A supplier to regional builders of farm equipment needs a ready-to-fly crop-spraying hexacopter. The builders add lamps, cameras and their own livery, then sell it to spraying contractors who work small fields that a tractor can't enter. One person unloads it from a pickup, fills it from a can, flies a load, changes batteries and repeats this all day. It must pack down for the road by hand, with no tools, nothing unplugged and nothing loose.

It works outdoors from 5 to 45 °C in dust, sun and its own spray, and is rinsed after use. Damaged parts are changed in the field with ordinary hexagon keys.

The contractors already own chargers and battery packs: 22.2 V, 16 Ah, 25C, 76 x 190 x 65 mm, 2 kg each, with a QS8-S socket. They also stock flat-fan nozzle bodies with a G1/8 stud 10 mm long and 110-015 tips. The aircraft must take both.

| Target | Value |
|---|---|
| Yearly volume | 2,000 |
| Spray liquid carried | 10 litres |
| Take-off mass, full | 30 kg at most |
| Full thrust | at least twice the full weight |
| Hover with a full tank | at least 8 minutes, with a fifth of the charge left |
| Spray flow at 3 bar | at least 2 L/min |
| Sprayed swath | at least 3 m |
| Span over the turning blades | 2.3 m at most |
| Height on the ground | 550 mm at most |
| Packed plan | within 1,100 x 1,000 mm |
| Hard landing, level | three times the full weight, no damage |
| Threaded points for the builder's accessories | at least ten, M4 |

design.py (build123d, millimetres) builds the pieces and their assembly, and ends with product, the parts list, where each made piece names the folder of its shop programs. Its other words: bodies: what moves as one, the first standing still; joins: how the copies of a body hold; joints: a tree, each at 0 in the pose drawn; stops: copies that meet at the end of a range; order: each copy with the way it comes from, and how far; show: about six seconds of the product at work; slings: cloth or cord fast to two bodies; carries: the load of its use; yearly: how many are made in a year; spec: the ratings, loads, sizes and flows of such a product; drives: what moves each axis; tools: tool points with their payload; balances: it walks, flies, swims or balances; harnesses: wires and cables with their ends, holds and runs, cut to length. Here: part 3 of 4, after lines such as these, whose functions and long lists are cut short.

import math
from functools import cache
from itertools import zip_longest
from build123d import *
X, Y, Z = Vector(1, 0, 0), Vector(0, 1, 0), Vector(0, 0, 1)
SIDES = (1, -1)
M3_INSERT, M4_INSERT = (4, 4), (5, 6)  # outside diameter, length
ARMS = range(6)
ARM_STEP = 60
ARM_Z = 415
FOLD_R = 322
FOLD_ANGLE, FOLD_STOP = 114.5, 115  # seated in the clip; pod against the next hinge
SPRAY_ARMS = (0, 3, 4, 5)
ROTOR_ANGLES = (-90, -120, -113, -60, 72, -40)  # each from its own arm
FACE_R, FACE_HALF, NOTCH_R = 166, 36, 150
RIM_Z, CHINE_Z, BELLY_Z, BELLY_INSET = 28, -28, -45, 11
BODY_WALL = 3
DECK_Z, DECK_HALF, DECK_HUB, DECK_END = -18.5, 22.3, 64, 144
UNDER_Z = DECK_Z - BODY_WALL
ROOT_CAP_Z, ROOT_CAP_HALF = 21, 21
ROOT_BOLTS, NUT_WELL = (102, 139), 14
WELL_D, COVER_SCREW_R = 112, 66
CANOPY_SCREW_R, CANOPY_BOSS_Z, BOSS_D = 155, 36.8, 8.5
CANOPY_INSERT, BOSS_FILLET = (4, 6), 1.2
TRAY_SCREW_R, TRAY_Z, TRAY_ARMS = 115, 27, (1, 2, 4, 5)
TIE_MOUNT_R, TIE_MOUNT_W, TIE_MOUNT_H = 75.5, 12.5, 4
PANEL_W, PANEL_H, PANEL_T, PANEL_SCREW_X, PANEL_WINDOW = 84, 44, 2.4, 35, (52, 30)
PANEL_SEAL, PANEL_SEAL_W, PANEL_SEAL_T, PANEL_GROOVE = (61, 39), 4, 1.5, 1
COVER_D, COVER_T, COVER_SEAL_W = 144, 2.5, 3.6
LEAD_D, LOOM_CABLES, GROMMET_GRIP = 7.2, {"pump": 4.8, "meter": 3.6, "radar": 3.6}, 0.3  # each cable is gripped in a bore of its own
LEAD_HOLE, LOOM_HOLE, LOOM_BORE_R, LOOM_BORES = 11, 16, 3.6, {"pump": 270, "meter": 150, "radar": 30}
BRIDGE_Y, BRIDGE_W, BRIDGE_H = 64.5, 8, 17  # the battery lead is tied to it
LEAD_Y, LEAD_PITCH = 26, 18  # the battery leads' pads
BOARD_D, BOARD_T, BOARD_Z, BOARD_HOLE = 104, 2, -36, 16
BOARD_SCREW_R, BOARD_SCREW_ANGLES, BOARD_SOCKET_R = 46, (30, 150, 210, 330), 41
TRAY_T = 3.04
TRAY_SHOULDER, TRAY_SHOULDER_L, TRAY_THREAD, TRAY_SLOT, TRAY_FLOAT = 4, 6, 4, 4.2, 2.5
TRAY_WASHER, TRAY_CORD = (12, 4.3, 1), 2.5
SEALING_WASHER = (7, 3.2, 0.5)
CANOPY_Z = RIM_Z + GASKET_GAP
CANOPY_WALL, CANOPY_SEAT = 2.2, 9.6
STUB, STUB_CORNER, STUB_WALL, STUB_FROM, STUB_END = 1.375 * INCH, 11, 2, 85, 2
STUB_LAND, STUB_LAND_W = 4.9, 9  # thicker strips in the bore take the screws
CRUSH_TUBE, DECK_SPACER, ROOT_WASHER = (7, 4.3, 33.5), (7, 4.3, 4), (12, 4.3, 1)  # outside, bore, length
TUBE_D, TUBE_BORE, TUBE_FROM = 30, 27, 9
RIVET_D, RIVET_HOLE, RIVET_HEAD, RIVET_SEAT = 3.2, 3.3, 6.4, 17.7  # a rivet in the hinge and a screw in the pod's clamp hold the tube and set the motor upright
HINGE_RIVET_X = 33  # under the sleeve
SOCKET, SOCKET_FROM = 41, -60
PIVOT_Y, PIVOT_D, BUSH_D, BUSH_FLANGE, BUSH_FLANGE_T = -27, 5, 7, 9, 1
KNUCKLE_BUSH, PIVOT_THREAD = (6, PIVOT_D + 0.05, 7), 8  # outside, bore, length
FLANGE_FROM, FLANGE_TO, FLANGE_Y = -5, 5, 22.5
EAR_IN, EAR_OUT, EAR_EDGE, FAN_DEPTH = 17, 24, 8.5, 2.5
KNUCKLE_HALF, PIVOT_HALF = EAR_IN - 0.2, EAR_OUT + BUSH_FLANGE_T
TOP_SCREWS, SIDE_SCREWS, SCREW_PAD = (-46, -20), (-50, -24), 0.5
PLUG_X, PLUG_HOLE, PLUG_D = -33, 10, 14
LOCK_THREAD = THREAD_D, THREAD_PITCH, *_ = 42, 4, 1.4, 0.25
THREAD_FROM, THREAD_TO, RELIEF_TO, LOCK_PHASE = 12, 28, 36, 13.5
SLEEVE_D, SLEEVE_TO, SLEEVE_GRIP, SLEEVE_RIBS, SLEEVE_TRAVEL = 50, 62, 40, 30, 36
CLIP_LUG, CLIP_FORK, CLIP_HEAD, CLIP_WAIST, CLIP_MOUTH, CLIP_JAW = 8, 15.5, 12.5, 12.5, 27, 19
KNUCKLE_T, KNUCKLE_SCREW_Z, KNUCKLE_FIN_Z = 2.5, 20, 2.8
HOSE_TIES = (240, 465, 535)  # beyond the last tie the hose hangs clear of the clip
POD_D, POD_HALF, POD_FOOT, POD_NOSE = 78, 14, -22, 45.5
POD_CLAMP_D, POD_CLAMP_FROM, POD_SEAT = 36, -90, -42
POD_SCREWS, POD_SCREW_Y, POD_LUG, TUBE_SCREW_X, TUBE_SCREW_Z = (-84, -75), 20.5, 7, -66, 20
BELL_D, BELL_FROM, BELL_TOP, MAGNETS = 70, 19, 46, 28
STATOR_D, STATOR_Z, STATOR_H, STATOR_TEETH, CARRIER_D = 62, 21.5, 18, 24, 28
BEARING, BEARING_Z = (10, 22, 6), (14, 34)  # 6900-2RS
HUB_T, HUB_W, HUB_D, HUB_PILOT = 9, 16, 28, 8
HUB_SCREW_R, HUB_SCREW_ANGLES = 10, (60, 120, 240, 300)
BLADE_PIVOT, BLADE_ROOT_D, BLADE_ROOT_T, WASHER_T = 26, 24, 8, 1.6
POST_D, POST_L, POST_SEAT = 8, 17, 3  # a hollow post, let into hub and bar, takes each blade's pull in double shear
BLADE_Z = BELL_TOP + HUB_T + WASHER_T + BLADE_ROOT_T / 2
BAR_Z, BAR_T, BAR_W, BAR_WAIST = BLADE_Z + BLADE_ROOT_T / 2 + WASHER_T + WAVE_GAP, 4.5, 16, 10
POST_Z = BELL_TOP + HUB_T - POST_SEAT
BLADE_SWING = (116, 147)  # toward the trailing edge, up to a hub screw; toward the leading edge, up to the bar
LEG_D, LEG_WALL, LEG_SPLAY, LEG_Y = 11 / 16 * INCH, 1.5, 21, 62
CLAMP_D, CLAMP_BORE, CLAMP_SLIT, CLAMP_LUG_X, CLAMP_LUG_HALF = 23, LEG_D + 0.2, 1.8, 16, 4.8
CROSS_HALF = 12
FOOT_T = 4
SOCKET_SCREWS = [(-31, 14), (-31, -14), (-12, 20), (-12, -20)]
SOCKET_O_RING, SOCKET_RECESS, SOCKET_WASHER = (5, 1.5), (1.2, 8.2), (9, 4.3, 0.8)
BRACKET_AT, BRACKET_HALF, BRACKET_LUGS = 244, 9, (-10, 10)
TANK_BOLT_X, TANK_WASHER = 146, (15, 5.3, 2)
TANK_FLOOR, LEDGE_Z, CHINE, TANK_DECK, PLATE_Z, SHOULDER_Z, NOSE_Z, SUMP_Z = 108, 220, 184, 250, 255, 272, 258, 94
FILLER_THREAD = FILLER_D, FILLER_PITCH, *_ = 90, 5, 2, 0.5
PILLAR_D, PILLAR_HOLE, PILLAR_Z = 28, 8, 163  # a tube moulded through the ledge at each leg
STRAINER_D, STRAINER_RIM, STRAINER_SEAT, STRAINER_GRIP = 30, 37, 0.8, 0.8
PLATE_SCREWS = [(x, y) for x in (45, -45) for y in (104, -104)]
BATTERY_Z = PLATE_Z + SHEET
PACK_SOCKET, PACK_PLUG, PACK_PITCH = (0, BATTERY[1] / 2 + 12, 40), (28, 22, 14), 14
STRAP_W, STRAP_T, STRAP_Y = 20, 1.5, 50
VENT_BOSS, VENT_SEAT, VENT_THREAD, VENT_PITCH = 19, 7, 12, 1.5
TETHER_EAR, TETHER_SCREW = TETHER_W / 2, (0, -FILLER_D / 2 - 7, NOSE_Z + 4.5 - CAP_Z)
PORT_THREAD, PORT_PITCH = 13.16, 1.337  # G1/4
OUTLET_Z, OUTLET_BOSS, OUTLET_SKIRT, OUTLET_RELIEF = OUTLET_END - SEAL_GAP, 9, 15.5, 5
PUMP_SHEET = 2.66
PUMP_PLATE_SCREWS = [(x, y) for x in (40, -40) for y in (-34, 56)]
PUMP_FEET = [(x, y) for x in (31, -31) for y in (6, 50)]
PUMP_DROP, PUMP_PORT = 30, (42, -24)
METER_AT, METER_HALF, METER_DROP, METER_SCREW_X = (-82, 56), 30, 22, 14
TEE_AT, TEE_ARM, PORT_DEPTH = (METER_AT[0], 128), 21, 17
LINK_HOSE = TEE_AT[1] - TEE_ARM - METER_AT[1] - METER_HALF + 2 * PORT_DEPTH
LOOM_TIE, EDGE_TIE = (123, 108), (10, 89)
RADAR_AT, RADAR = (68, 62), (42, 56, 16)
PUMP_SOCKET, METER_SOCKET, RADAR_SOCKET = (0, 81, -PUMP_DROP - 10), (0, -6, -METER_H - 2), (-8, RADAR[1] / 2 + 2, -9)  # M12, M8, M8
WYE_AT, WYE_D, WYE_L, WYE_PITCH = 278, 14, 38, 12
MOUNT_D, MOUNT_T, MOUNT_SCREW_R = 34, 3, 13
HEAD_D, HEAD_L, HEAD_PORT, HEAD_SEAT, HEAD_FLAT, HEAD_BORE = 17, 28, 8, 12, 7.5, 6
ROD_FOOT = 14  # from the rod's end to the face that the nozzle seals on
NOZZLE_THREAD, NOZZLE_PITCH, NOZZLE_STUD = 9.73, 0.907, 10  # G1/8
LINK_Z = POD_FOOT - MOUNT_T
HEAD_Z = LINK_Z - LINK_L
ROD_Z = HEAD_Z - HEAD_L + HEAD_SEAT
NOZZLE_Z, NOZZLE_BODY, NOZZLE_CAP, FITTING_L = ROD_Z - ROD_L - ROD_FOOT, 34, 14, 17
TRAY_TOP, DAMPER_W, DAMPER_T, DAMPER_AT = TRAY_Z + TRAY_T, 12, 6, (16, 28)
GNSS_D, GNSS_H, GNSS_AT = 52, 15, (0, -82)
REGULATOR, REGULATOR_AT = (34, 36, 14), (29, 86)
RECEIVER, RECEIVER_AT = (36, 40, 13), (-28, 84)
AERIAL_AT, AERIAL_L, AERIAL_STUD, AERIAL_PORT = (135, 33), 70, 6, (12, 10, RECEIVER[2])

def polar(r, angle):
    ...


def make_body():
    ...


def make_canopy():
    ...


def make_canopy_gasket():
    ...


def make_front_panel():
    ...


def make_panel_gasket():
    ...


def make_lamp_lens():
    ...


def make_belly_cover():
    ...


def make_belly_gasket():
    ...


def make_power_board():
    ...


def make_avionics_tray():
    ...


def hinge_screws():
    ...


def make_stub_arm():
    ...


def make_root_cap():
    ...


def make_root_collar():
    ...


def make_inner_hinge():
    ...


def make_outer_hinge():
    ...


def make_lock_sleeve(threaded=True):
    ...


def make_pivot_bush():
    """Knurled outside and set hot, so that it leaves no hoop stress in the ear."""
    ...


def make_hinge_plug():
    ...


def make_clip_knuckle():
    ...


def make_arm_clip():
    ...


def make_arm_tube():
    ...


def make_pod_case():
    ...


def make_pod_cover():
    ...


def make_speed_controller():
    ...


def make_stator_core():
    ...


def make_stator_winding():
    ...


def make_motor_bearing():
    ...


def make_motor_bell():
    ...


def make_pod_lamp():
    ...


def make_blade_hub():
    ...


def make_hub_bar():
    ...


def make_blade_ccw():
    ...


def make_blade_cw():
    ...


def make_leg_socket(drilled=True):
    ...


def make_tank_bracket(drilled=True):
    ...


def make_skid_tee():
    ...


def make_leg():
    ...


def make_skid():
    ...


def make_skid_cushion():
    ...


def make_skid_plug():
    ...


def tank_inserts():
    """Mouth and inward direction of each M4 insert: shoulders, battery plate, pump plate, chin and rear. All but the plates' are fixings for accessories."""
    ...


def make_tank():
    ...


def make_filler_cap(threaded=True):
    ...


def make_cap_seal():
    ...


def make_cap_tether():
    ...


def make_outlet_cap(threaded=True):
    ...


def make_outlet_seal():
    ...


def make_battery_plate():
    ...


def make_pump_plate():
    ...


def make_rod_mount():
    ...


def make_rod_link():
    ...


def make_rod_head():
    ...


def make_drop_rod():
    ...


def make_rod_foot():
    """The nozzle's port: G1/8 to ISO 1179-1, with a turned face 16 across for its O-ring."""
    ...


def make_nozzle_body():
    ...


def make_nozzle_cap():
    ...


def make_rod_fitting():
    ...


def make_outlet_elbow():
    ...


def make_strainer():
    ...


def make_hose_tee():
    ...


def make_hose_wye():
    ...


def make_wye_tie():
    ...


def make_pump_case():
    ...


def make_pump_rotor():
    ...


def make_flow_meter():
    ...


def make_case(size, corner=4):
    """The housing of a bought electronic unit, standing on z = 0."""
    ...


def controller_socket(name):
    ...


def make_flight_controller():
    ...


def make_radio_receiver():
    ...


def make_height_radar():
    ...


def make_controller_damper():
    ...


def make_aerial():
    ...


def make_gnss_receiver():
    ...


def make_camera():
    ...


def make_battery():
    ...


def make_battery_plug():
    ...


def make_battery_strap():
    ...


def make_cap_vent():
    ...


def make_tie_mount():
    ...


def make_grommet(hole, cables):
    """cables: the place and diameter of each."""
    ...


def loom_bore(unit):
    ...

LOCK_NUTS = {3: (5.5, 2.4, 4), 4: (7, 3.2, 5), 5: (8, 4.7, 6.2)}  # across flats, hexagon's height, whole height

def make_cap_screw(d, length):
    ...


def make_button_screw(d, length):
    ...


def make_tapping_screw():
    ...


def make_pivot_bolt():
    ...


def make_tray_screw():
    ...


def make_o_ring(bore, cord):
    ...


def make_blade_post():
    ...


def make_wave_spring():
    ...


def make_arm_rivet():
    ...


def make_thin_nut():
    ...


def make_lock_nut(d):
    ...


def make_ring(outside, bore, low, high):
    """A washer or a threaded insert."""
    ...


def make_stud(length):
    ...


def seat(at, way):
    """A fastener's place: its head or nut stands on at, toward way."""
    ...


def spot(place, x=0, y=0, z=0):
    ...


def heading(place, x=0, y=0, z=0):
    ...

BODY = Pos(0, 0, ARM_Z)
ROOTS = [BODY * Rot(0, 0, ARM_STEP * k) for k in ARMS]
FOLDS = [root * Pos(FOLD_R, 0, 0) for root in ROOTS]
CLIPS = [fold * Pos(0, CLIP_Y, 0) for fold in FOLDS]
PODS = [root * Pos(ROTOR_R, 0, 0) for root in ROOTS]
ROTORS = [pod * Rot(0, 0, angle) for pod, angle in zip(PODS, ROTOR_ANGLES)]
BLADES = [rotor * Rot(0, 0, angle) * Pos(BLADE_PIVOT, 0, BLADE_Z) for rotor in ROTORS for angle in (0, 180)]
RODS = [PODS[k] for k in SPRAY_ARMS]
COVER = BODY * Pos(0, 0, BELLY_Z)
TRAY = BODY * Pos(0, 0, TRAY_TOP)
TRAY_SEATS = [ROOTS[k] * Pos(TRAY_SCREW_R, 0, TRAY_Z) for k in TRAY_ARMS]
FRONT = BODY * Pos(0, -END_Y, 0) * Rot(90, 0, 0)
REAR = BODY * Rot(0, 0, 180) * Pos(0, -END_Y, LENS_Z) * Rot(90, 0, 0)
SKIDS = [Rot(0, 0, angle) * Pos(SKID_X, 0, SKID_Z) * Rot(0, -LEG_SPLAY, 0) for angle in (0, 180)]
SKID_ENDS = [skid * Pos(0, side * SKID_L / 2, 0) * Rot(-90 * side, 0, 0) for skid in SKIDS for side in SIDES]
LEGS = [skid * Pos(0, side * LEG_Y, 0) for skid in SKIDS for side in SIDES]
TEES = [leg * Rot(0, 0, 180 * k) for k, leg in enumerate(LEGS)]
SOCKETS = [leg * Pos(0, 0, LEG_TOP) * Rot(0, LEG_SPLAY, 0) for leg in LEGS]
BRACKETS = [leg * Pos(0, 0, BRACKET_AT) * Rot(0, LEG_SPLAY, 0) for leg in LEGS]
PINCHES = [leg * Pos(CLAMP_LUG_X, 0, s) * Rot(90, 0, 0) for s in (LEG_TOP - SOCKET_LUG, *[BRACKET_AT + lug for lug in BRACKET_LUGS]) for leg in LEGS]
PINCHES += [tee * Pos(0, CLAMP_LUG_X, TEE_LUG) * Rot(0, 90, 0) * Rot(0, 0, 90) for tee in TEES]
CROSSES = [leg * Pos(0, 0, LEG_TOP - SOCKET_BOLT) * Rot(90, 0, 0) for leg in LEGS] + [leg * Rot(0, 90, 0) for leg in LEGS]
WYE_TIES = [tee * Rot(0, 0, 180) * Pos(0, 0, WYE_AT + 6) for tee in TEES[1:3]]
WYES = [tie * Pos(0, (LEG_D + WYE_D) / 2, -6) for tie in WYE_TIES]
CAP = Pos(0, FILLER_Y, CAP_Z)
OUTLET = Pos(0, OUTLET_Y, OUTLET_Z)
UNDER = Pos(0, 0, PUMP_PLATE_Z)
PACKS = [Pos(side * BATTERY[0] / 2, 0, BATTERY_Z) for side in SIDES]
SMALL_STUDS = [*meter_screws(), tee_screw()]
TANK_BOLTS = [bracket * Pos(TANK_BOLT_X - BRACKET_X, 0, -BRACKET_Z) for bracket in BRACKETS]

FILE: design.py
AERIALS = [COVER * Pos(side * AERIAL_AT[0], AERIAL_AT[1]) for side in SIDES]

if __name__ == "__main__":
    stub, collar, inner, outer, sleeve, tube = make_stub_arm(), make_root_collar(), make_inner_hinge(), make_outer_hinge(), make_lock_sleeve(), make_arm_tube()
    root_cap, bush, plug, knuckle, clip = make_root_cap(), make_pivot_bush(), make_hinge_plug(), make_clip_knuckle(), make_arm_clip()
    pod_case, pod_cover, esc, core, winding = make_pod_case(), make_pod_cover(), make_speed_controller(), make_stator_core(), make_stator_winding()
    bearing, bell, pod_lamp = make_motor_bearing(), make_motor_bell(), make_pod_lamp()
    hub, bar, blade_ccw, blade_cw, post, wave = make_blade_hub(), make_hub_bar(), make_blade_ccw(), make_blade_cw(), make_blade_post(), make_wave_spring()
    socket, bracket, tee, leg, skid, cushion, skid_plug = make_leg_socket(), make_tank_bracket(), make_skid_tee(), make_leg(), make_skid(), make_skid_cushion(), make_skid_plug()
    mount, link, head, drop_rod, foot, fitting = make_rod_mount(), make_rod_link(), make_rod_head(), make_drop_rod(), make_rod_foot(), make_rod_fitting()
    nozzle, nozzle_cap, wye, wye_tie = make_nozzle_body(), make_nozzle_cap(), make_hose_wye(), make_wye_tie()
    battery, strap, tie_mount, tapping = make_battery(), make_battery_strap(), make_tie_mount(), make_tapping_screw()
    pivot_bolt, rivet, damper, aerial, thin_nut, pack_plug = make_pivot_bolt(), make_arm_rivet(), make_controller_damper(), make_aerial(), make_thin_nut(), make_battery_plug()
    lead_grommet, loom_grommet = make_grommet(LEAD_HOLE, [((0, 0), LEAD_D)]), make_grommet(LOOM_HOLE, [(loom_bore(unit), d) for unit, d in LOOM_CABLES.items()])
    cap_m3 = {length: make_cap_screw(3, length) for length in (8, 14, 16, 30)}
    root_bolt, tank_bolt = make_cap_screw(4, 55), make_cap_screw(5, 70)
    button_m3 = {length: make_button_screw(3, length) for length in (6, 8, 20)}
    button_m4 = {length: make_button_screw(4, length) for length in (8, 14, 25)}
    nut = {d: make_lock_nut(d) for d in LOCK_NUTS}
    insert_m3, insert_m4 = make_ring(M3_INSERT[0], 3, -M3_INSERT[1], 0), make_ring(M4_INSERT[0], 4, -M4_INSERT[1], 0)
    canopy_insert = make_ring(CANOPY_INSERT[0], 3, -CANOPY_INSERT[1], 0)
    nylon, long_stud, short_stud = make_ring(16, 8.4, 0, WASHER_T), make_stud(15), make_stud(10)
    crush_tube, root_washer, sealing_washer = (make_ring(outside, bore, 0, length) for outside, bore, length in (CRUSH_TUBE, ROOT_WASHER, SEALING_WASHER))
    deck_spacer, knuckle_bush, tank_washer = (make_ring(outside, bore, 0, length) for outside, bore, length in (DECK_SPACER, KNUCKLE_BUSH, TANK_WASHER))
    tray_screw, tray_o_ring, tray_washer = make_tray_screw(), make_o_ring(TRAY_SHOULDER, TRAY_CORD), make_ring(*TRAY_WASHER[:2], 0, TRAY_WASHER[2])
    socket_o_ring, socket_washer = make_o_ring(*SOCKET_O_RING), make_ring(*SOCKET_WASHER[:2], 0, SOCKET_WASHER[2])
    assembly = Compound(children=[
        BODY * make_body(),  # Body-1
        BODY * Pos(0, 0, RIM_Z) * make_canopy_gasket(),  # Canopy gasket-1
        BODY * Pos(0, 0, CANOPY_Z) * make_canopy(),  # Canopy-1
        *[p * Pos(CANOPY_SCREW_R, 0, CANOPY_BOSS_Z) * canopy_insert for p in ROOTS],  # Canopy insert
        *[ROOTS[k] * Pos(TRAY_SCREW_R, 0, TRAY_Z) * insert_m3 for k in TRAY_ARMS],  # Body insert

        *[FRONT * Pos(side * PANEL_SCREW_X, 0, 0) * insert_m3 for side in SIDES],  # Body insert
        *[p * Pos(CANOPY_SCREW_R, 0, CANOPY_Z + CANOPY_SEAT) * sealing_washer for p in ROOTS],  # Sealing washer
        *[p * Pos(CANOPY_SCREW_R, 0, CANOPY_Z + CANOPY_SEAT + SEALING_WASHER[2]) * button_m3[8] for p in ROOTS],  # Canopy screw
        FRONT * make_panel_gasket(),  # Panel gasket-1
        FRONT * make_front_panel(),  # Front panel-1
        *[FRONT * Pos(side * PANEL_SCREW_X, 0, PANEL_T) * button_m3[6] for side in SIDES],  # Panel screw
        FRONT * make_camera(),  # Camera-1
        REAR * make_lamp_lens(),  # Lamp lens-1
        REAR * Pos(0, 0, -1.2) * Rot(180, 0, 0) * make_case((16, 13, 7), 2),  # Status lamp-1
        COVER * make_belly_cover(),  # Belly cover-1
        *[p * seat((COVER_SCREW_R, 0, BELLY_Z - COVER_T), -Z) * tapping for p in ROOTS],  # Cover screw
        COVER * Pos(0, 0, -PANEL_GROOVE) * make_belly_gasket(),  # Belly gasket-1
        COVER * loom_grommet,  # Loom grommet-1
        *[COVER * Pos(side * LEAD_PITCH / 2, LEAD_Y) * lead_grommet for side in SIDES],  # Lead grommet
        *[p * aerial for p in AERIALS],  # Aerial
        *[p * Pos(0, 0, BODY_WALL) * thin_nut for p in AERIALS],  # Aerial nut
        *[p * Pos(TIE_MOUNT_R, 0, DECK_Z) * tie_mount for p in ROOTS],  # Tie mount
        BODY * Pos(0, 0, BOARD_Z) * make_power_board(),  # Power board-1
        *[BODY * Pos(*polar(BOARD_SCREW_R, a), BOARD_Z + BOARD_T) * tapping for a in BOARD_SCREW_ANGLES],  # Board screw
        BODY * Pos(0, 0, TRAY_Z) * make_avionics_tray(),  # Avionics tray-1
        *[p * Pos(0, 0, TRAY_T) * tray_washer for p in TRAY_SEATS],  # Tray washer
        *[p * Pos(0, 0, (TRAY_T + TRAY_WASHER[2] + TRAY_SHOULDER_L) / 2) * tray_o_ring for p in TRAY_SEATS],  # Tray O-ring
        *[p * Pos(0, 0, TRAY_SHOULDER_L) * tray_screw for p in TRAY_SEATS],  # Tray screw
        *[TRAY * Pos(sx * DAMPER_AT[0], sy * DAMPER_AT[1]) * damper for sx in SIDES for sy in SIDES],  # Controller damper
        TRAY * Pos(0, 0, DAMPER_T) * make_flight_controller(),  # Flight controller-1
        TRAY * Pos(*GNSS_AT) * make_gnss_receiver(),  # Satellite receiver-1
        TRAY * Pos(*REGULATOR_AT) * make_case(REGULATOR),  # Regulator-1
        TRAY * Pos(*RECEIVER_AT) * make_radio_receiver(),  # Radio receiver-1
        *[p * stub for p in ROOTS],  # Stub arm
        *[p * root_cap for p in ROOTS],  # Root cap
        *[p * Pos(FACE_R, 0, 0) * collar for p in ROOTS],  # Root collar
        *[p * Pos(r, 0, STUB_LAND - STUB / 2) * crush_tube for p in ROOTS for r in ROOT_BOLTS],  # Crush tube
        *[p * seat((r, 0, -STUB / 2), -Z) * deck_spacer for p in ROOTS for r in ROOT_BOLTS],  # Deck spacer
        *[p * seat((r, 0, z), way) * root_washer for p in ROOTS for z, way in ((ROOT_CAP_Z, Z), (UNDER_Z, -Z)) for r in ROOT_BOLTS],  # Root washer
        *[p * Pos(r, 0, ROOT_CAP_Z + ROOT_WASHER[2]) * root_bolt for p in ROOTS for r in ROOT_BOLTS],  # Root bolt
        *[p * seat((r, 0, UNDER_Z - ROOT_WASHER[2]), -Z) * nut[4] for p in ROOTS for r in ROOT_BOLTS],  # Root nut
        *[p * inner for p in FOLDS],  # Inner hinge
        *[p * seat(X * x + way * (SOCKET / 2 + SCREW_PAD), way) * button_m3[8] for p in FOLDS for x, way in hinge_screws()],  # Hinge screw
        *[p * seat((PLUG_X, 0, side * SOCKET / 2), Z * side) * plug for p in FOLDS for side in SIDES],  # Hinge plug
        *[p * seat((0, PIVOT_Y, side * EAR_OUT), Z * -side) * bush for p in FOLDS for side in SIDES],  # Pivot bush
        *[p * seat((0, PIVOT_Y, side * KNUCKLE_HALF), Z * -side) * knuckle_bush for p in FOLDS for side in SIDES],  # Knuckle bush
        *[p * Pos(0, PIVOT_Y, PIVOT_HALF) * pivot_bolt for p in FOLDS],  # Pivot bolt
        *[p * seat((0, PIVOT_Y, -PIVOT_HALF), -Z) * nut[4] for p in FOLDS],  # Pivot nut
        *[p * knuckle for p in CLIPS],  # Clip knuckle
        *[p * seat((0, FLANGE_Y + KNUCKLE_T, side * KNUCKLE_SCREW_Z), Y) * tapping for p in FOLDS for side in SIDES],  # Knuckle screw
        *[p * Rot(0, 0, 180) * clip for p in CLIPS],  # Arm clip
        *[p * Pos(0, 0, CLIP_HEAD) * cap_m3[30] for p in CLIPS],  # Clip bolt
        *[p * Pos(0, 0, -CLIP_HEAD) * Rot(180, 0, 90) * nut[3] for p in CLIPS],  # Clip nut
        *[p * outer for p in FOLDS],  # Outer hinge
        *[p * sleeve for p in FOLDS],  # Lock sleeve
        *[p * tube for p in ROOTS],  # Arm tube
        *[p * seat((HINGE_RIVET_X, -RIVET_SEAT, 0), -Y) * rivet for p in FOLDS],  # Arm rivet
        *[p * Pos(TUBE_SCREW_X, 0, TUBE_SCREW_Z) * button_m3[8] for p in PODS],  # Tube screw
        *[p * pod_case for p in PODS],  # Pod case
        *[p * pod_cover for p in PODS],  # Pod cover
        *[p * esc for p in PODS],  # Speed controller
        *[p * core for p in PODS],  # Stator core
        *[p * winding for p in PODS],  # Stator winding
        *[p * Pos(0, 0, z) * bearing for p in PODS for z in BEARING_Z],  # Motor bearing
        *[p * pod_lamp for p in PODS],  # Pod lamp
        *[p * Pos(x, POD_SCREW_Y, POD_LUG) * cap_m3[14] for p in PODS for x in POD_SCREWS],  # Pod screw
        *[p * bell for p in ROTORS],  # Motor bell
        *[p * Pos(0, 0, BELL_TOP) * hub for p in ROTORS],  # Blade hub
        *[p * Pos(*polar(HUB_SCREW_R, a), BELL_TOP + HUB_T) * cap_m3[14] for p in ROTORS for a in HUB_SCREW_ANGLES],  # Hub screw
        *[p * blade_ccw for k, p in enumerate(BLADES) if k // 2 % 2 == 0],  # Blade CCW
        *[p * blade_cw for k, p in enumerate(BLADES) if k // 2 % 2 == 1],  # Blade CW
        *[p * seat((0, 0, side * BLADE_ROOT_T / 2), Z * side) * nylon for p in BLADES for side in SIDES],  # Blade washer
        *[p * Pos(0, 0, BLADE_ROOT_T / 2 + WASHER_T) * wave for p in BLADES],  # Wave washer
        *[p * Pos(0, 0, POST_Z - BLADE_Z) * post for p in BLADES],  # Blade post
        *[p * Pos(0, 0, BAR_Z) * bar for p in ROTORS],  # Hub bar
        *[p * Pos(0, 0, BAR_Z + BAR_T - BLADE_Z) * button_m4[25] for p in BLADES],  # Blade bolt
        *[p * socket for p in SOCKETS],  # Leg socket
        *[p * Pos(x, y, -SOCKET_RECESS[0] / 2) * socket_o_ring for p in SOCKETS for x, y in SOCKET_SCREWS],  # Socket O-ring
        *[p * seat((x, y, -FOOT_T), -Z) * socket_washer for p in SOCKETS for x, y in SOCKET_SCREWS],  # Socket washer
        *[p * seat((x, y, -FOOT_T - SOCKET_WASHER[2]), -Z) * button_m4[14] for p in SOCKETS for x, y in SOCKET_SCREWS],  # Socket screw
        *[p * Pos(x, y, BODY_WALL) * nut[4] for p in SOCKETS for x, y in SOCKET_SCREWS],  # Socket nut
        *[p * leg for p in LEGS],  # Leg
        *[p * bracket for p in BRACKETS],  # Tank bracket
        *[p * tee for p in TEES],  # Skid tee
        *[p * Rot(90, 0, 0) * skid for p in SKIDS],  # Skid
        *[p * cushion for p in SKID_ENDS],  # Skid cushion
        *[p * skid_plug for p in SKID_ENDS],  # Skid plug
        *[p * Pos(0, 0, CLAMP_LUG_HALF) * cap_m3[16] for p in PINCHES],  # Pinch bolt
        *[p * Rot(180, 0, 0) * Pos(0, 0, CLAMP_LUG_HALF) * nut[3] for p in PINCHES],  # Pinch nut
        *[p * Pos(0, 0, CROSS_HALF) * cap_m3[30] for p in CROSSES],  # Cross bolt
        *[p * Rot(180, 0, 0) * Pos(0, 0, CROSS_HALF) * nut[3] for p in CROSSES],  # Cross nut
        Pos() * make_tank(),  # Tank-1
        *[seat(mouth, -way) * insert_m4 for mouth, way in tank_inserts()],  # Tank insert
        *[p * seat((0, 0, PILLAR_Z), -Z) * tank_washer for p in TANK_BOLTS],  # Bracket washer
        *[p * seat((0, 0, PILLAR_Z - TANK_WASHER[2]), -Z) * tank_bolt for p in TANK_BOLTS],  # Bracket screw
        *[p * Pos(0, 0, LEDGE_Z + FOOT_T) * nut[5] for p in TANK_BOLTS],  # Bracket nut
        CAP * make_filler_cap(),  # Filler cap-1
        CAP * make_cap_seal(),  # Cap seal-1
        CAP * make_cap_tether(),  # Cap tether-1
        CAP * Pos(TETHER_SCREW) * seat(X * TETHER_EAR, X) * button_m3[20],  # Tether screw-1
        CAP * Pos(TETHER_SCREW) * seat(X * -TETHER_EAR, -X) * nut[3],  # Tether nut-1
        CAP * Pos(0, 0, VENT_SEAT) * make_cap_vent(),  # Cap vent-1
        OUTLET * make_outlet_cap(),  # Outlet cap-1
        OUTLET * make_outlet_seal(),  # Outlet seal-1
        OUTLET * Pos(0, 0, -STRAINER_SEAT) * make_strainer(),  # Strainer-1
        OUTLET * Pos(0, 0, -OUTLET_BOSS) * make_outlet_elbow(),  # Outlet elbow-1
        Pos(0, 0, PLATE_Z) * make_battery_plate(),  # Battery plate-1
        *[Pos(x, y, BATTERY_Z) * button_m4[8] for x, y in PLATE_SCREWS],  # Plate screw
        *[p * battery for p in PACKS],  # Battery
        *[p * Pos(PACK_SOCKET) * pack_plug for p in PACKS],  # Battery plug
        *[Pos(0, side * STRAP_Y, PLATE_Z) * strap for side in SIDES],  # Battery strap
        UNDER * make_pump_plate(),  # Pump plate-1
        *[UNDER * seat((x, y, 0), -Z) * button_m4[8] for x, y in PUMP_PLATE_SCREWS],  # Plate screw
        *[UNDER * seat((x, y, PUMP_SHEET), -Z) * long_stud for x, y in PUMP_FEET],  # Pump stud
        *[UNDER * seat((x, y, PUMP_SHEET), -Z) * short_stud for x, y in SMALL_STUDS],  # Fitting stud
        *[UNDER * seat((x, y, -5), -Z) * nut[3] for x, y in PUMP_FEET],  # Stud nut
        *[UNDER * seat((x, y, -2), -Z) * nut[3] for x, y in SMALL_STUDS],  # Stud nut
        UNDER * make_pump_case(),  # Pump case-1
        UNDER * Pos(0, 0, -PUMP_DROP) * make_pump_rotor(),  # Pump rotor-1
        UNDER * Pos(*METER_AT) * make_flow_meter(),  # Flow meter-1
        UNDER * seat((METER_AT[0], METER_AT[1] + METER_HALF - PORT_DEPTH, -METER_DROP), Y) * make_ring(8.04, 6, 0, LINK_HOSE),  # Meter tube-1
        UNDER * Pos(*TEE_AT) * make_hose_tee(),  # Hose tee-1
        UNDER * Pos(*RADAR_AT) * make_height_radar(),  # Height radar-1
        *[p * wye for p in WYES],  # Hose wye
        *[p * wye_tie for p in WYE_TIES],  # Wye tie
        *[p * Pos(0, 0, POD_FOOT) * mount for p in RODS],  # Rod mount
        *[p * seat((*polar(MOUNT_SCREW_R, 45 + 90 * k), LINK_Z), -Z) * cap_m3[8] for p in RODS for k in range(4)],  # Mount screw
        *[p * Pos(0, 0, LINK_Z) * link for p in RODS],  # Rod link
        *[p * Pos(0, 0, HEAD_Z) * head for p in RODS],  # Rod head
        *[p * seat((-HEAD_FLAT, 0, HEAD_Z - HEAD_PORT), -X) * fitting for p in RODS],  # Rod fitting
        *[p * Pos(0, 0, ROD_Z) * drop_rod for p in RODS],  # Drop rod
        *[p * Pos(0, 0, NOZZLE_Z) * foot for p in RODS],  # Rod foot
        *[p * Pos(0, 0, NOZZLE_Z) * nozzle for p in RODS],  # Nozzle body
        *[p * Pos(0, 0, NOZZLE_Z - NOZZLE_BODY) * Rot(0, 0, -ARM_STEP * k) * nozzle_cap for p, k in zip(RODS, SPRAY_ARMS)],  # Nozzle cap
    ])


# The product

def made(name, material, finish, **more):
    return {name: {"folder": name.lower().replace(" ", "_"), "material": material, "finish": finish, **more}}


def bought(name, what, material, finish, grams, **more):
    return {name: {"bought": what, "material": material, "finish": finish, "grams": grams, **more}}


def standard(size, *names):
    return {name: {"bought": size, "finish": "stainless steel", "material": "stainless steel 304"} for name in names}


def thread(male, d, pitch, start, way, length):
    return {"male": male, "d": d, "pitch": pitch, "from": list(Vector(start)), "to": list(Vector(start) + way * length)}


def one(name, k=0):
    return f"{name}-{k + 1}"


def some(name, count, k=0):
    """The k-th set of so many copies."""
    return [one(name, k * count + i) for i in range(count)]


NYLON, ALLOY, EXTRUDED, PLATE = "PA6-GF30", "aluminium 6061-T6", "aluminium 6063-T6", "aluminium 5052-H32"
SPONGE = "foam"  # closed-cell EPDM sponge
BLACK, RUBBER, ANODISED, BLUE = "#26262a plastic", "black rubber", "#232326 anodised aluminium", "#2f5fc4"
POD = "drive pod 12S: brushless motor 6218 180 rpm/V, 80 A controller, lamp, 30 mm clamp"
PUMP = "diaphragm pump 5 L/min 0.35 MPa with brushless motor 44.4 V 60 W and controller"
NOZZLE = "flat-fan nozzle 110-015 with anti-drip valve and screen, G1/8 with O-ring"  # each tip is turned to fan out across the line of flight

PIECES = {
    **made("Body", NYLON, f"{BLUE} plastic"),
    **made("Canopy", "PC-ABS", f"{BLUE} paint"),
    **made("Canopy gasket", SPONGE, "black foam"),
    **made("Panel gasket", SPONGE, "black foam"),
    **made("Belly gasket", SPONGE, "black foam"),
    **made("Front panel", "PC-ABS", f"{BLUE} paint"),
    **made("Lamp lens", "PC", "white plastic"),
    **made("Belly cover", NYLON + " V0", BLACK),
    **made("Power board", "FR4", "green"),
    **made("Avionics tray", PLATE, ANODISED),
    **made("Stub arm", EXTRUDED, ANODISED, threads=[thread(False, 3, 0.5, X * (FOLD_R + x) + way * (STUB / 2), -way, STUB_LAND) for x, way in hinge_screws()]),
    **made("Root cap", NYLON, BLACK),
    **made("Root collar", "rubber EPDM", RUBBER),
    **made("Inner hinge", NYLON, BLACK),
    **made("Outer hinge", NYLON, BLACK),
    **made("Lock sleeve", NYLON, BLACK),
    **made("Hinge plug", "TPE", RUBBER),
    **made("Pivot bush", "brass C360", "brass"),
    **made("Clip knuckle", NYLON, BLACK),
    **made("Arm clip", "PA6", BLACK),
    **made("Blade hub", ALLOY, ANODISED, threads=[thread(False, 4, 0.7, (side * BLADE_PIVOT, 0, 0), Z, HUB_T - POST_SEAT) for side in SIDES]),
    **made("Hub bar", ALLOY, ANODISED),
    **made("Blade CCW", NYLON, "#38383c plastic"),
    **made("Blade CW", NYLON, "#38383c plastic"),
    **made("Leg socket", NYLON, BLACK),
    **made("Tank bracket", NYLON, BLACK),
    **made("Skid tee", NYLON, BLACK),
    **made("Leg", ALLOY, ANODISED),
    **made("Skid", ALLOY, ANODISED),
    **made("Skid cushion", "foam", "black foam"),
    **made("Skid plug", "TPE", RUBBER),
    **made("Tank", "HDPE", "#ecece6 plastic"),
    **made("Filler cap", "PP", BLACK, threads=[thread(False, VENT_THREAD, VENT_PITCH, (0, 0, 0), Z, VENT_SEAT)]),
    **made("Cap seal", "silicone", RUBBER),
    **made("Cap tether", "TPE", RUBBER),
    **made("Outlet cap", "PP", BLACK, threads=[thread(False, PORT_THREAD, PORT_PITCH, (0, 0, -OUTLET_BOSS), Z, OUTLET_BOSS - STRAINER_SEAT)]),
    **made("Outlet seal", "rubber FKM", RUBBER),
    **made("Battery plate", PLATE, ANODISED),
    **made("Pump plate", PLATE, ANODISED),
    **made("Rod mount", NYLON, BLACK),
    **made("Rod link", "silicone", RUBBER),
    **made("Rod head", ALLOY, ANODISED, threads=[thread(False, 5, 0.8, (-HEAD_FLAT, 0, -HEAD_PORT), X, HEAD_FLAT - HEAD_BORE / 2)]),
    **made("Drop rod", ALLOY, ANODISED),
    **made("Rod foot", ALLOY, ANODISED, threads=[thread(False, NOZZLE_THREAD, NOZZLE_PITCH, (0, 0, 0), Z, ROD_FOOT)]),
    **bought("Arm tube", "carbon fibre tube 30 x 27, cut to 329 and jig drilled", "carbon fibre", "#2e2e32 plastic", 68),
    **bought("Arm rivet", "sealed blind rivet 3.2 x 9.5, ISO 16585", "stainless steel 304", "stainless steel", 0.7, set=True),
    **bought("Crush tube", "aluminium spacer 7 x 4.3 x 33.5", ALLOY, "aluminium", 2.2),
    **bought("Deck spacer", "knurled aluminium compression limiter 7 x 4.3 x 4", ALLOY, "aluminium", 0.3),
    **bought("Knuckle bush", "self-lubricating polymer plain bearing 5 x 6 x 7", "PA6", "#55565a plastic", 0.1),
    **bought("Pivot bolt", "shoulder screw 5 x 50, M4, with ground shoulder", "stainless steel 420", "stainless steel", 10, threads=[thread(True, 4, 0.7, (0, 0, -2 * PIVOT_HALF), -Z, PIVOT_THREAD)]),
    **bought("Tray screw", "shoulder screw 4 x 6, M3, with nylon locking patch", "stainless steel 304", "stainless steel", 1.9, threads=[thread(True, 3, 0.5, (0, 0, -TRAY_SHOULDER_L), -Z, TRAY_THREAD)]),
    **bought("Pod case", POD, ALLOY, ANODISED, 135, threads=[thread(False, 3, 0.5, (x, POD_SCREW_Y, -POD_LUG), Z, POD_LUG - 0.7) for x in POD_SCREWS] + [thread(False, 3, 0.5, (TUBE_SCREW_X, 0, TUBE_SCREW_Z), -Z, TUBE_SCREW_Z - TUBE_D / 2)]),
    **bought("Pod cover", POD, ALLOY, ANODISED, 50, threads=[thread(False, 3, 0.5, (*polar(MOUNT_SCREW_R, 45 + 90 * k), POD_FOOT), Z, 7) for k in range(4)]),
    **bought("Speed controller", POD, "FR4", "green plastic", 50),
    **bought("Stator core", POD, "electrical steel M270-35A", "steel", 125),
    **bought("Stator winding", POD, "copper", "copper", 75),
    **bought("Motor bearing", POD, "bearing steel 100Cr6", "steel", 9),
    **bought("Pod lamp", POD, "PC", "#5c7a66 plastic", 2),
    **bought("Motor bell", POD, "steel C45", "#3a3a3e paint", 135, threads=[thread(False, 3, 0.5, (*polar(HUB_SCREW_R, a), BELL_TOP), -Z, 5.4) for a in HUB_SCREW_ANGLES]),
    **bought("Blade post", "hollow dowel 8 s6 x 4.3 x 17, hardened and ground", "stainless steel 420", "stainless steel", 4.7),
    **bought("Wave washer", "preload wave spring 8.6 x 16 x 0.3, two waves, free height 1.2, 22 N at 0.6", "stainless spring steel 301", "stainless steel", 0.3, flexible=True),
    **bought("Controller damper", "self-adhesive silicone gel mount 12 x 12 x 6, 0.6 N/mm", "silicone", "#6aa8c8 plastic", 0.9),
    **bought("Aerial", "2.4 GHz dipole aerial, M6 stud with O-ring, coax tail", "TPE", RUBBER, 7, threads=[thread(True, AERIAL_STUD, 1, (0, 0, 0), Z, 8)]),
    **bought("Flight controller", "agricultural flight controller 5 V 3 W, with gyroscopes, accelerometers and barometer", ALLOY, "#b0302a paint", 87),
    **bought("Satellite receiver", "GNSS receiver with compass 5 V 0.5 W", "ABS", "white plastic", 45),
    **bought("Regulator", "voltage regulator 44.4 V to 5 V 5 A, with battery voltage monitor", ALLOY, "aluminium", 41),
    **bought("Radio receiver", "control, telemetry and video radio 2.4 GHz 5 V 1 W", "ABS", BLACK, 20),
    **bought("Camera", "camera 2 MP 5 V 1 W, 19 mm", "ABS", BLACK, 12),
    **bought("Status lamp", "RGB status lamp module 5 V 0.5 W", "ABS", BLACK, 4),
    **bought("Height radar", "24 GHz height radar 5 V 1 W, IP67", "ABS", BLACK, 70),
    **bought("Battery", "lithium polymer pack 6S 22.2 V 16 Ah 25C, QS8-S socket, with thermistor and a protection board that cuts charging only", "PVC", "#1c1c1e plastic", 2000),
    **bought("Battery plug", "QS8-S anti-spark plug with precharge resistor, 110 A, 300 A peak, for 6 AWG", "PA6", BLACK, 22),
    **bought("Battery strap", "hook-and-loop strap 20 x 550", "fabric", "black fabric", 9),
    **bought("Loom grommet", "split three-cable sealing grommet 16 x 2.5", "rubber EPDM", RUBBER, 1.3),
    **bought("Lead grommet", "sealing grommet 6.9 x 11 x 2.5", "rubber EPDM", RUBBER, 0.5),
    **bought("Tie mount", "self-adhesive cable tie mount 12.5 x 12.5", "PA6", BLACK, 0.3),
    **bought("Cap vent", "one-way breather M12x1.5 with O-ring, 5 L/min of air at 5 mbar", "PA6", BLACK, 3, threads=[thread(True, VENT_THREAD, VENT_PITCH, (0, 0, 0), -Z, VENT_SEAT + 1)]),
    **bought("Strainer", "thimble strainer 30 x 30, rim 37, 150 um", "stainless steel 316", "stainless steel", 6),
    **bought("Outlet elbow", "push-in elbow G1/4 to 8 mm", "acetal (POM)", BLACK, 12, threads=[thread(True, PORT_THREAD, PORT_PITCH, (0, 0, 0), Z, 8)]),
    **bought("Pump case", PUMP, NYLON, BLACK, 300),
    **bought("Pump rotor", PUMP, "stainless steel 420", "steel", 88),
    **bought("Flow meter", "turbine flow meter 5 V 0.1 W, 0.3-6 L/min, with empty-line sensor, 8 mm ports", "acetal (POM)", BLACK, 45),
    **bought("Meter tube", "PU tube 8 x 6, cut to 55", "TPU", BLACK, 1.5),
    **bought("Hose tee", "push-in tee 8 mm", "acetal (POM)", BLACK, 14),
    **bought("Hose wye", "push-in Y 8 to 2 x 6 mm", "acetal (POM)", BLACK, 10),
    **bought("Wye tie", "cable tie 4.8 x 160", "PA6", BLACK, 1, flexible=True),
    **bought("Rod fitting", "push-in fitting M5 to 6 mm", "stainless steel 316", BLACK, 5, threads=[thread(True, 5, 0.8, (0, 0, 0), -Z, 4)]),
    **bought("Nozzle body", NOZZLE, "acetal (POM)", BLACK, 22, threads=[thread(True, NOZZLE_THREAD, NOZZLE_PITCH, (0, 0, 0), Z, NOZZLE_STUD)]),
    **bought("Nozzle cap", NOZZLE, "acetal (POM)", "#16382a plastic", 6),
    **standard("ISO7380 M3x6", "Panel screw"),
    **standard("ISO7380 M3x8", "Canopy screw", "Hinge screw", "Tube screw"),
    **standard("ISO7380 M3x20", "Tether screw"),
    **standard("ISO7380 M4x8", "Plate screw"),
    **standard("ISO7380 M4x14", "Socket screw"),
    **standard("ISO7380 M4x25", "Blade bolt"),
    **standard("ISO4762 M3x8", "Mount screw"),
    **standard("ISO4762 M3x14", "Hub screw", "Pod screw"),
    **standard("ISO4762 M3x16", "Pinch bolt"),
    **standard("ISO4762 M3x30", "Cross bolt", "Clip bolt"),
    **standard("ISO4762 M4x55", "Root bolt"),
    **standard("ISO4762 M5x70", "Bracket screw"),
    **standard("TAPPING 2.9x9.5", "Cover screw", "Board screw", "Knuckle screw"),  # with a 2 mm hexagon socket
    **standard("ISO10511 M3", "Clip nut", "Pinch nut", "Cross nut", "Stud nut", "Tether nut"),
    **standard("ISO10511 M4", "Root nut", "Socket nut", "Pivot nut"),
    **standard("ISO7040 M5", "Bracket nut"),
    **standard("ISO4035 M6", "Aerial nut"),
    **standard("STUD M3x15", "Pump stud"),
    **standard("STUD M3x10", "Fitting stud"),
    "Body insert": {"bought": "INSERT M3x4"},
    "Canopy insert": {"bought": "INSERT M3x6"},
    "Tank insert": {"bought": "INSERT M4x6"},
    "Blade washer": {"bought": "NYLON M8"},
    "Sealing washer": {"bought": "NYLON M3"},
    "Tray O-ring": {"bought": "ORING 4x2.5"},
    "Socket O-ring": {"bought": "ORING 5x1.5"},
    **bought("Socket washer", "nylon washer M4 to ISO 7089, 9 x 4.3 x 0.8", "PA6", "white plastic", 0.05),
    **bought("Tray washer", "large nylon washer M4 to ISO 7093, 12 x 4.3 x 1", "PA6", "white plastic", 0.1),
    **bought("Root washer", "large washer M4 to ISO 7093, 12 x 4.3 x 1", "stainless steel 304", "stainless steel", 0.8),
    **bought("Bracket washer", "heavy washer M5 to DIN 7349, 15 x 5.3 x 2", "stainless steel 304", "stainless steel", 2.4),
}


def pod_parts(k):
    return [one(n, k) for n in ("Pod case", "Pod cover", "Speed controller", "Stator core", "Stator winding", "Pod lamp")] + some("Motor bearing", 2, k)


def rod_parts(i):
    return [one(n, i) for n in ("Rod mount", "Rod link", "Rod head", "Rod fitting", "Drop rod", "Rod foot", "Nozzle body", "Nozzle cap")] + some("Mount screw", 4, i)


def blades(k):
    return some("Blade CW" if k % 2 else "Blade CCW", 2, k // 2)


def spin(k):
    """1 for a rotor that runs anticlockwise, seen from above."""
    return -1 if k % 2 else 1


def released(k):
    """An arm that is ready to fold: hub across it, blades along it, sleeve drawn back."""
    return {f"rotor {k + 1}": 90 - ROTOR_ANGLES[k], f"blade {k + 1}a": BLADES_PAIRED, f"blade {k + 1}b": -BLADES_PAIRED, f"lock {k + 1}": UNLOCKED}


BLADES_PAIRED = 88
UP, DOWN = [0, 0, 1], [0, 0, -1]
UNLOCKED = 360 * SLEEVE_TRAVEL / THREAD_PITCH
BODIES = {"frame": ["Body-1"], "cap": ["Filler cap-1", "Cap seal-1", "Cap vent-1"], "pump rotor": ["Pump rotor-1"]}
JOINTS = [
    {"name": "filler", "type": "screw", "on": "frame", "moves": "cap", "at": spot(CAP), "axis": UP, "pitch": FILLER_PITCH, "range": [0, 1620], "comes_out": True},
    {"name": "pump", "type": "hinge", "on": "frame", "moves": "pump rotor", "at": spot(UNDER, z=-PUMP_DROP), "axis": [0, 1, 0]},
]
DRIVES = [{"joint": "pump", "by": ["Pump case-1", "Pump rotor-1"], "rated": 0.13, "peak": 0.3, "speed": 21000}]
STOPS = []
JOINS = [
    *[[one("Canopy insert", k), one("Root cap", k), "press"] for k in ARMS],
    *[[name, holder, "press"] for name, holder in zip(some("Body insert", 6), [one("Root cap", k) for k in TRAY_ARMS] + ["Body-1"] * 2)],
    *[[name, "Tank-1", "press"] for name in some("Tank insert", len(tank_inserts()))],
    *[[name, "Body-1", "press"] for name in some("Deck spacer", 12)],
    *[[name, "Pump plate-1", "press"] for name in some("Pump stud", 4) + some("Fitting stud", 3)],
    *[[name, "Body-1", "glue"] for name in (*some("Tie mount", 6), "Canopy gasket-1")],
    *[[one(name), "Avionics tray-1", "glue"] for name in ("Satellite receiver", "Regulator", "Radio receiver")],
    *[[name, other, "glue"] for name in some("Controller damper", 4) for other in ("Avionics tray-1", "Flight controller-1")],
    ["Height radar-1", "Pump plate-1", "glue"], ["Status lamp-1", "Lamp lens-1", "glue"],
    ["Lamp lens-1", "Body-1", "glue"], ["Camera-1", "Front panel-1", "glue"],  # silicone sealant
    *[[name, "Belly cover-1", "press"] for name in ("Loom grommet-1", *some("Lead grommet", 2))],
    ["Cap seal-1", "Filler cap-1", "press"], ["Cap tether-1", "Tank-1", "press"], ["Outlet seal-1", "Outlet cap-1", "press"], ["Strainer-1", "Outlet seal-1", "press"],
    *[["Meter tube-1", name, "press"] for name in ("Flow meter-1", "Hose tee-1")], *[[one("Battery plug", i), one("Battery", i), "press"] for i in range(2)],
    *[[strap, name, "tie"] for strap in some("Battery strap", 2) for name in ("Battery plate-1", *some("Battery", 2))],  # closed by hook and loop
    *[[one("Wye tie", i), name, "tie"] for i in range(2) for name in (one("Hose wye", i), one("Leg", i + 1))],
]
for i in range(4):
    JOINS += [[one(name, i), one("Leg", i), "clamp"] for name in ("Leg socket", "Tank bracket", "Skid tee")]
    JOINS += [[one(name, i), one("Skid", i // 2), "press"] for name in ("Skid cushion", "Skid plug")]
    JOINS += [[one("Rod link", i), one(name, i), "press"] for name in ("Rod mount", "Rod head")]
    JOINS += [[one("Drop rod", i), one(name, i), "glue"] for name in ("Rod head", "Rod foot")]

for k in ARMS:
    n, before = k + 1, (k - 1) % 6 + 1
    inner_half, outer_half = one("Inner hinge", k), one("Outer hinge", k)
    BODIES[f"arm {n}"] = [outer_half, *some("Knuckle bush", 2, k), one("Arm tube", k), one("Arm rivet", k), one("Tube screw", k), *pod_parts(k), *some("Pod screw", 2, k),
                          *(rod_parts(SPRAY_ARMS.index(k)) if k in SPRAY_ARMS else [])]
    BODIES[f"sleeve {n}"] = [one("Lock sleeve", k)]
    BODIES[f"clip {n}"] = [one("Arm clip", k), one("Clip bolt", k), one("Clip nut", k)]
    BODIES[f"rotor {n}"] = [one("Motor bell", k), one("Blade hub", k), one("Hub bar", k), *some("Hub screw", 4, k), *some("Blade washer", 4, k), *some("Wave washer", 2, k), *some("Blade post", 2, k), *some("Blade bolt", 2, k)]
    JOINS += [[name, inner_half, "press"] for name in some("Pivot bush", 2, k) + some("Hinge plug", 2, k)]
    JOINS += [[name, outer_half, "press"] for name in some("Knuckle bush", 2, k)] + [[name, one("Blade hub", k), "press"] for name in some("Blade post", 2, k)]
    JOINS += [[one("Root collar", k), one("Stub arm", k), "press"], [one("Arm tube", k), outer_half, "glue"], [one("Pod case", k), one("Arm tube", k), "clamp"]]
    JOINTS += [
        # An arm folds across its neighbour's line, so the neighbour swings aside first.
        {"name": f"fold {n}", "type": "hinge", "on": "frame", "moves": f"arm {n}", "at": spot(FOLDS[k], y=PIVOT_Y), "axis": DOWN, "range": [0, FOLD_STOP],
         "after": {**released(k), **released(before - 1), f"fold {before}": 60},
         "holds_by": [one("Lock sleeve", k), inner_half]},
        {"name": f"lock {n}", "type": "screw", "on": f"arm {n}", "moves": f"sleeve {n}", "at": spot(FOLDS[k], THREAD_FROM), "axis": heading(FOLDS[k], 1), "pitch": THREAD_PITCH,
         "range": [0, UNLOCKED], "comes_out": True},
        {"name": f"clip {n}", "type": "hinge", "on": "frame", "moves": f"clip {n}", "at": spot(CLIPS[k]), "axis": DOWN, "range": [-8, 185], "holds_by": [one("Arm clip", k), one("Clip knuckle", k)]},
        {"name": f"rotor {n}", "type": "hinge", "on": f"arm {n}", "moves": f"rotor {n}", "at": spot(PODS[k], z=STATOR_Z), "axis": UP},
    ]
    DRIVES.append({"joint": f"rotor {n}", "by": [one("Stator core", k), one("Motor bell", k)], "rated": 1.4, "peak": 3, "speed": 36000})
    STOPS += [{"joint": f"fold {n}", "at": 0, "between": [outer_half, inner_half]},
              {"joint": f"fold {n}", "at": FOLD_STOP, "between": [one("Pod case", k), one("Inner hinge", before - 1)]}]
    for j, (letter, blade) in enumerate(zip("ab", blades(k))):
        BODIES[f"blade {n}{letter}"] = [blade]
        back, forward = BLADE_SWING[::spin(k)]
        JOINTS.append({"name": f"blade {n}{letter}", "type": "hinge", "on": f"rotor {n}", "moves": f"blade {n}{letter}", "at": spot(BLADES[2 * k + j]), "axis": UP,
                       "range": [-back, forward], "holds_by": [one("Blade washer", 4 * k + 2 * j), blade]})

# Wiring
# Rail 44.4 V: two 6S 16 Ah 25C packs (400 A) in series, 86 A in loaded hover and 300 A for seconds; by the battery lead (6 AWG) to the power board, J7 plus and J10 minus.
#   Its two QS8-S plugs precharge the capacitors through a resistor before the main contacts meet. On every two-pole power plug pin 1 is minus and pin 2 plus.
#   J1 to J6: the pods' 80 A controllers, 14 A each in hover and 50 A for seconds, by 14 AWG inside the arms.
#   J8, 5 A fuse: the pump's controller, 1.4 A.  J9, 2 A fuse: the regulator, 0.2 A.
# Rail 5 V: the regulator, 1.5 A of 5 A, to the flight controller, which feeds the radio and camera, satellite receiver, lamp, radar and flow meter.
# Throttle pulses go from the flight controller to each pod and to the pump. The motors have no brakes or encoders.
# There is no stop button: the radio, with two aerials under the belly, disarms the motors, and either battery plug isolates the aircraft.
SUPPLY_VOLTS, HOVER_AMPS, BATTERY_AMPS = 44.4, 14, 86


def end(on, by, place, at, out, **more):
    return {"on": on, "by": by, "at": spot(place, *at), "out": heading(place, *out), **more}


def tie(on, place, at, along):
    return {"tie": on, "at": spot(place, *at), "along": heading(place, *along)}


def outlet(ref, **more):
    return {"board": "Power board-1", "ref": ref, **more}


def controller_port(name):
    pins, mouth, out = controller_socket(name)
    return end("Flight controller-1", f"JST GH {pins}", TRAY * Pos(0, 0, DAMPER_T), mouth, out, row=[abs(out[1]), abs(out[0]), 0], keyed="labelled")


def signal_wires(a, b, nets, amps=0.2):
    colours = iter(("white", "yellow", "green", "blue"))
    return [[net, f"{a}.{n}", f"{b}.{n}", "AWG26 silicone " + ({"+5V": "red", "GND": "black"}.get(net) or next(colours)), amps] for n, net in enumerate(nets, 1)]


def patch_lead(name, after, a, b, nets, route, amps=0.2):
    return {"name": name, "after": after, "ends": {"a": a, "b": b}, "runs": [{"via": ["a", *route, "b"], "cover": "twisted"}], "wires": signal_wires("a", "b", nets, amps)}


def hose(name, d, a, b, route, holds=None):
    return {"name": name, "after": "@rod 4", "ends": {"a": a, "b": b}, "holds": holds or {}, "runs": [["a", *route, "b"]],
            "cables": [{"kind": f"black PU hose {d}x{d - 2}", "d": d, "from": "a", "to": "b"}]}


def pod_harness(k):
    root = ROOTS[k]
    port = controller_port(f"pod {k + 1}")
    way = [spot(root, *p) for p in ((ROOT_BOLTS[0], -8.6, -7), (ROOT_BOLTS[1], -8.6, -7), (FOLD_R, 0, 0))]
    return {"name": f"Pod {k + 1} lead", "after": one("Pod case", k),
            "ends": {"pod": end(one("Pod case", k), "lead", PODS[k], (POD_SEAT, 0, 0), (-1, 0, 0)), "power": outlet(f"J{k + 1}", keyed="all alike"),
                     "throttle": {**port, "after": "@avionics"}},
            "holds": {"root": tie(one("Tie mount", k), root, (TIE_MOUNT_R, 0, DECK_Z + TIE_MOUNT_H + 4.2), (1, 0, 0))},
            "runs": [{"via": ["root", 628, *way, "pod"], "cover": "braid"}, ["power", 52, "root"], ["throttle", 85, "root"]],
            "wires": [["VBAT", "power.2", "pod.1", "AWG14 silicone red", HOVER_AMPS], ["GND", "power.1", "pod.2", "AWG14 silicone black", HOVER_AMPS],
                      [f"PWM{k + 1}", "throttle.1", "pod.3", "AWG26 silicone white", 0.01], ["GND", "throttle.2", "pod.4", "AWG26 silicone black", 0.01]]}


def nozzle_hose(i):
    k = SPRAY_ARMS[i]
    root, wye = ROOTS[k], int(k in (3, 4))
    branch = WYE_PITCH / 2 * (1 if k in (0, 4) else -1)
    under = lambda r, half: (r, 0, -half - 3.2)
    holds = {"stub": tie(one("Stub arm", k), root, under(HOSE_TIES[0], STUB / 2), (1, 0, 0)),
             **{name: tie(one("Arm tube", k), root, under(r, TUBE_D / 2), (1, 0, 0)) for name, r in zip(("inner", "outer"), HOSE_TIES[1:])}}
    side = SIDES[wye]
    start = [160] if k % 3 == 0 else [240, [side * 112, -46, 334], [side * 93, -62, 340], [side * 86, -115, 354]]
    return hose(f"Nozzle hose {i + 1}", 6, end(one("Hose wye", wye), "fitting", WYES[wye], (branch, 0, WYE_L), (0, 0, 1)),
                end(one("Rod fitting", i), "fitting", RODS[i], (-HEAD_FLAT - FITTING_L, 0, HEAD_Z - HEAD_PORT), (-1, 0, 0)),
                [*start, "stub", 262, spot(root, FOLD_R + 30, 0, -50), "inner", 71, "outer", 156, spot(root, 600, 0, -45)], holds)


def riser_hose(i):
    side, leg = SIDES[i], WYES[i]
    way = [[side * 70, TEE_AT[1], 92]] * (side > 0) + [[side * 165, 75, 92]]
    return hose(f"Riser hose {i + 1}", 8, end("Hose tee-1", "fitting", UNDER, (TEE_AT[0] + side * TEE_ARM, TEE_AT[1], -METER_DROP), (side, 0, 0)),
                end(one("Hose wye", i), "fitting", leg, (0, 0, 0), (0, 0, -1)), [(418, 258)[i], *way, "leg", 108], {"leg": tie(one("Leg", i + 1), leg, (0, -2.5, 170 - WYE_AT), (0, 0, 1))})


def pump_port(side):
    return end("Pump case-1", "fitting", UNDER, (side * PUMP_PORT[0], PUMP_PORT[1], -PUMP_DROP), (side, 0, 0))


def pack_end(i):
    place = PACKS[i] * Pos(PACK_SOCKET) * Pos(0, PACK_PLUG[1])
    return end(one("Battery plug", i), "solder", place, (0, 0, 0), (0, 1, 0), pins={"minus": spot(place, -PACK_PITCH / 2), "plus": spot(place, PACK_PITCH / 2)})


def grommet(name, x, y):
    return {"by": name, "at": spot(COVER, x, y, -COVER_T / 2), "along": DOWN}


def aerial_lead(i):
    side, (x, y, z) = SIDES[i], AERIAL_PORT
    return {"name": f"Aerial lead {i + 1}", "after": "@avionics",
            "ends": {"a": end(one("Aerial", i), "lead", AERIALS[i], (0, 0, 8), (0, 0, 1)),
                     "b": end("Radio receiver-1", "U.FL", TRAY * Pos(*RECEIVER_AT), (side * x, y, z), (0, 0, 1), exit=[side, 0, 0], keyed="either socket")},
            "holds": {"tray": {"by": "tape", "on": "Avionics tray-1", "at": spot(TRAY, side * 60, 68, 0.8), "along": [0, 1, 0]}},
            "runs": [["a", 135, spot(BODY, side * 105, 38, 20), "tray", (110, 39)[i], "b"]], "cables": [{"kind": "coax", "d": 1.13, "from": "a", "to": "b"}]}


# The spray loom is three PUR cordsets with moulded plugs, stripped only inside the body. A core is (net, colour, amps, where it ends there).
PLUG_PINS = {"brown": "1", "white": "2", "blue": "3", "black": "4"}  # M8 and M12 to IEC 61076-2; a three-pole M8 has no pin 2
CORDSETS = {
    "pump": [("VPUMP", "brown 0.5 mm2", 1.4, "power.2"), ("PUMP_PWM", "white", 0.01, "pump port.1"), ("GND", "blue 0.5 mm2", 1.4, "power.1"), ("PWM_RETURN", "black", 0.01, "pump port.2")],
    "meter": [("+5V", "brown", 0.02, "meter port.1"), ("FLOW", "black", 0.01, "meter port.2"), ("GND", "blue", 0.02, "meter port.3")],
    "radar": [("+5V", "brown", 0.2, "radar port.1"), ("RADAR_TX", "white", 0.01, "radar port.2"), ("GND", "blue", 0.2, "radar port.4"), ("RADAR_RX", "black", 0.01, "radar port.3")],
}
HARNESSES = [
    *[pod_harness(k) for k in ARMS],
    {"name": "Battery lead", "after": "@power",
     "ends": {"plus": outlet("J7", out=DOWN), "minus": outlet("J10", out=DOWN), "a": pack_end(0), "b": pack_end(1)},
     "holds": {**{name: grommet(one("Lead grommet", i), SIDES[i] * LEAD_PITCH / 2, LEAD_Y) for i, name in enumerate(("plus seal", "minus seal"))},
               "bridge": tie("Belly cover-1", COVER, (0, BRIDGE_Y, -COVER_T - BRIDGE_H - LEAD_D), (0, 1, 0)), "fork": {"at": [0, 125, ARM_Z + BELLY_Z - 30], "along": [0, 1, 0]}},
     "runs": [*[[name, 11.2, f"{name} seal", 52, "bridge"] for name in ("plus", "minus")], ["bridge", 62, "fork"], ["fork", 150, [20, 185, 325], "a"], ["fork", 150, [-20, 185, 325], "b"]],
     "wires": [["VBAT", "plus.1", "a.plus", "AWG6 silicone red", BATTERY_AMPS], ["SERIES", "a.minus", "b.plus", "AWG6 silicone blue", BATTERY_AMPS],
               ["GND", "minus.1", "b.minus", "AWG6 silicone black", BATTERY_AMPS]]},
    {"name": "Spray loom", "after": "@tank",
     "ends": {"power": outlet("J8"), **{f"{unit} port": controller_port(unit) for unit in CORDSETS},
              **{f"{unit} jacket": {"by": "strip", "at": spot(BODY, *loom_bore(unit), BOARD_Z + 12), "along": UP} for unit in CORDSETS},
              "pump": end("Pump case-1", "M12 4", UNDER, PUMP_SOCKET, (0, 1, 0), exit=[1, 0, 0]),
              "meter": end("Flow meter-1", "M8 3", UNDER * Pos(*METER_AT), METER_SOCKET, (0, 0, -1), exit=[1, 0, 0]),
              "radar": end("Height radar-1", "M8 4", UNDER * Pos(*RADAR_AT), RADAR_SOCKET, (0, 1, 0), exit=[1, 0, 0])},
     "holds": {**{f"{unit} seal": grommet("Loom grommet-1", *loom_bore(unit)) for unit in CORDSETS},
               "belly": {"at": spot(COVER, 34, 4, -24), "along": [1, 0.3, 0]},
               **{name: tie("Leg-1", LEGS[0], (0, LEG_D / 2 + 4.6, at), (0, 0, -1)) for name, at in (("high", 300), ("middle", 195), ("low", 130))},
               "fork": tie("Pump plate-1", UNDER, (*LOOM_TIE, -4.8), (-1, 0, 0)), "edge": tie("Pump plate-1", UNDER, (EDGE_TIE[0], EDGE_TIE[1] + 4, -2.2), (-1, -0.4, 0)),
               "motor": tie("Pump case-1", UNDER, (-25, 62, -PUMP_DROP), (0, -1, 0))},
     "runs": [["power", 75, spot(BODY, 0, -24, 6), "pump jacket"],
              *[[f"{unit} port", inside, spot(BODY, side * 36, y, 38), spot(BODY, side * 30, y + 12, 16), spot(BODY, side * 6, -4, -2), f"{unit} jacket", 21.5, f"{unit} seal", outside, "belly"]
                for unit, side, y, inside, outside in (("meter", -1, -50, 140, 50), ("pump", 1, -52, 145, 48), ("radar", 1, -46, 130, 44))],
              {"via": ["belly", 165, spot(COVER, 90, 62, -28), "high", 108, spot(LEGS[0], 0, CLAMP_D / 2 + 6, BRACKET_AT), "middle", 66, "low", 115, "fork"], "cover": "braid"},
              ["fork", 130, [70, 108, 74], "pump"], ["fork", 135, [70, 124, 88], "edge", 62, "motor", 69, "meter"], ["fork", 60, "radar"]],
     "wires": [[net, to, f"{unit} jacket.{n}", "{1} mm2 {0}".format(*(colour + " 0.14").split()), amps] for unit, cores in CORDSETS.items() for n, (net, colour, amps, to) in enumerate(cores, 1)],
     "cables": [{"kind": f"{len(cores)}x0.14 PUR cable", "d": LOOM_CABLES[unit], "from": f"{unit} jacket", "to": unit,
                 "cores": [[net, str(n), PLUG_PINS[colour.split()[0]], colour, amps] for n, (net, colour, amps, _) in enumerate(cores, 1)]} for unit, cores in CORDSETS.items()]},
    *[aerial_lead(i) for i in range(2)],
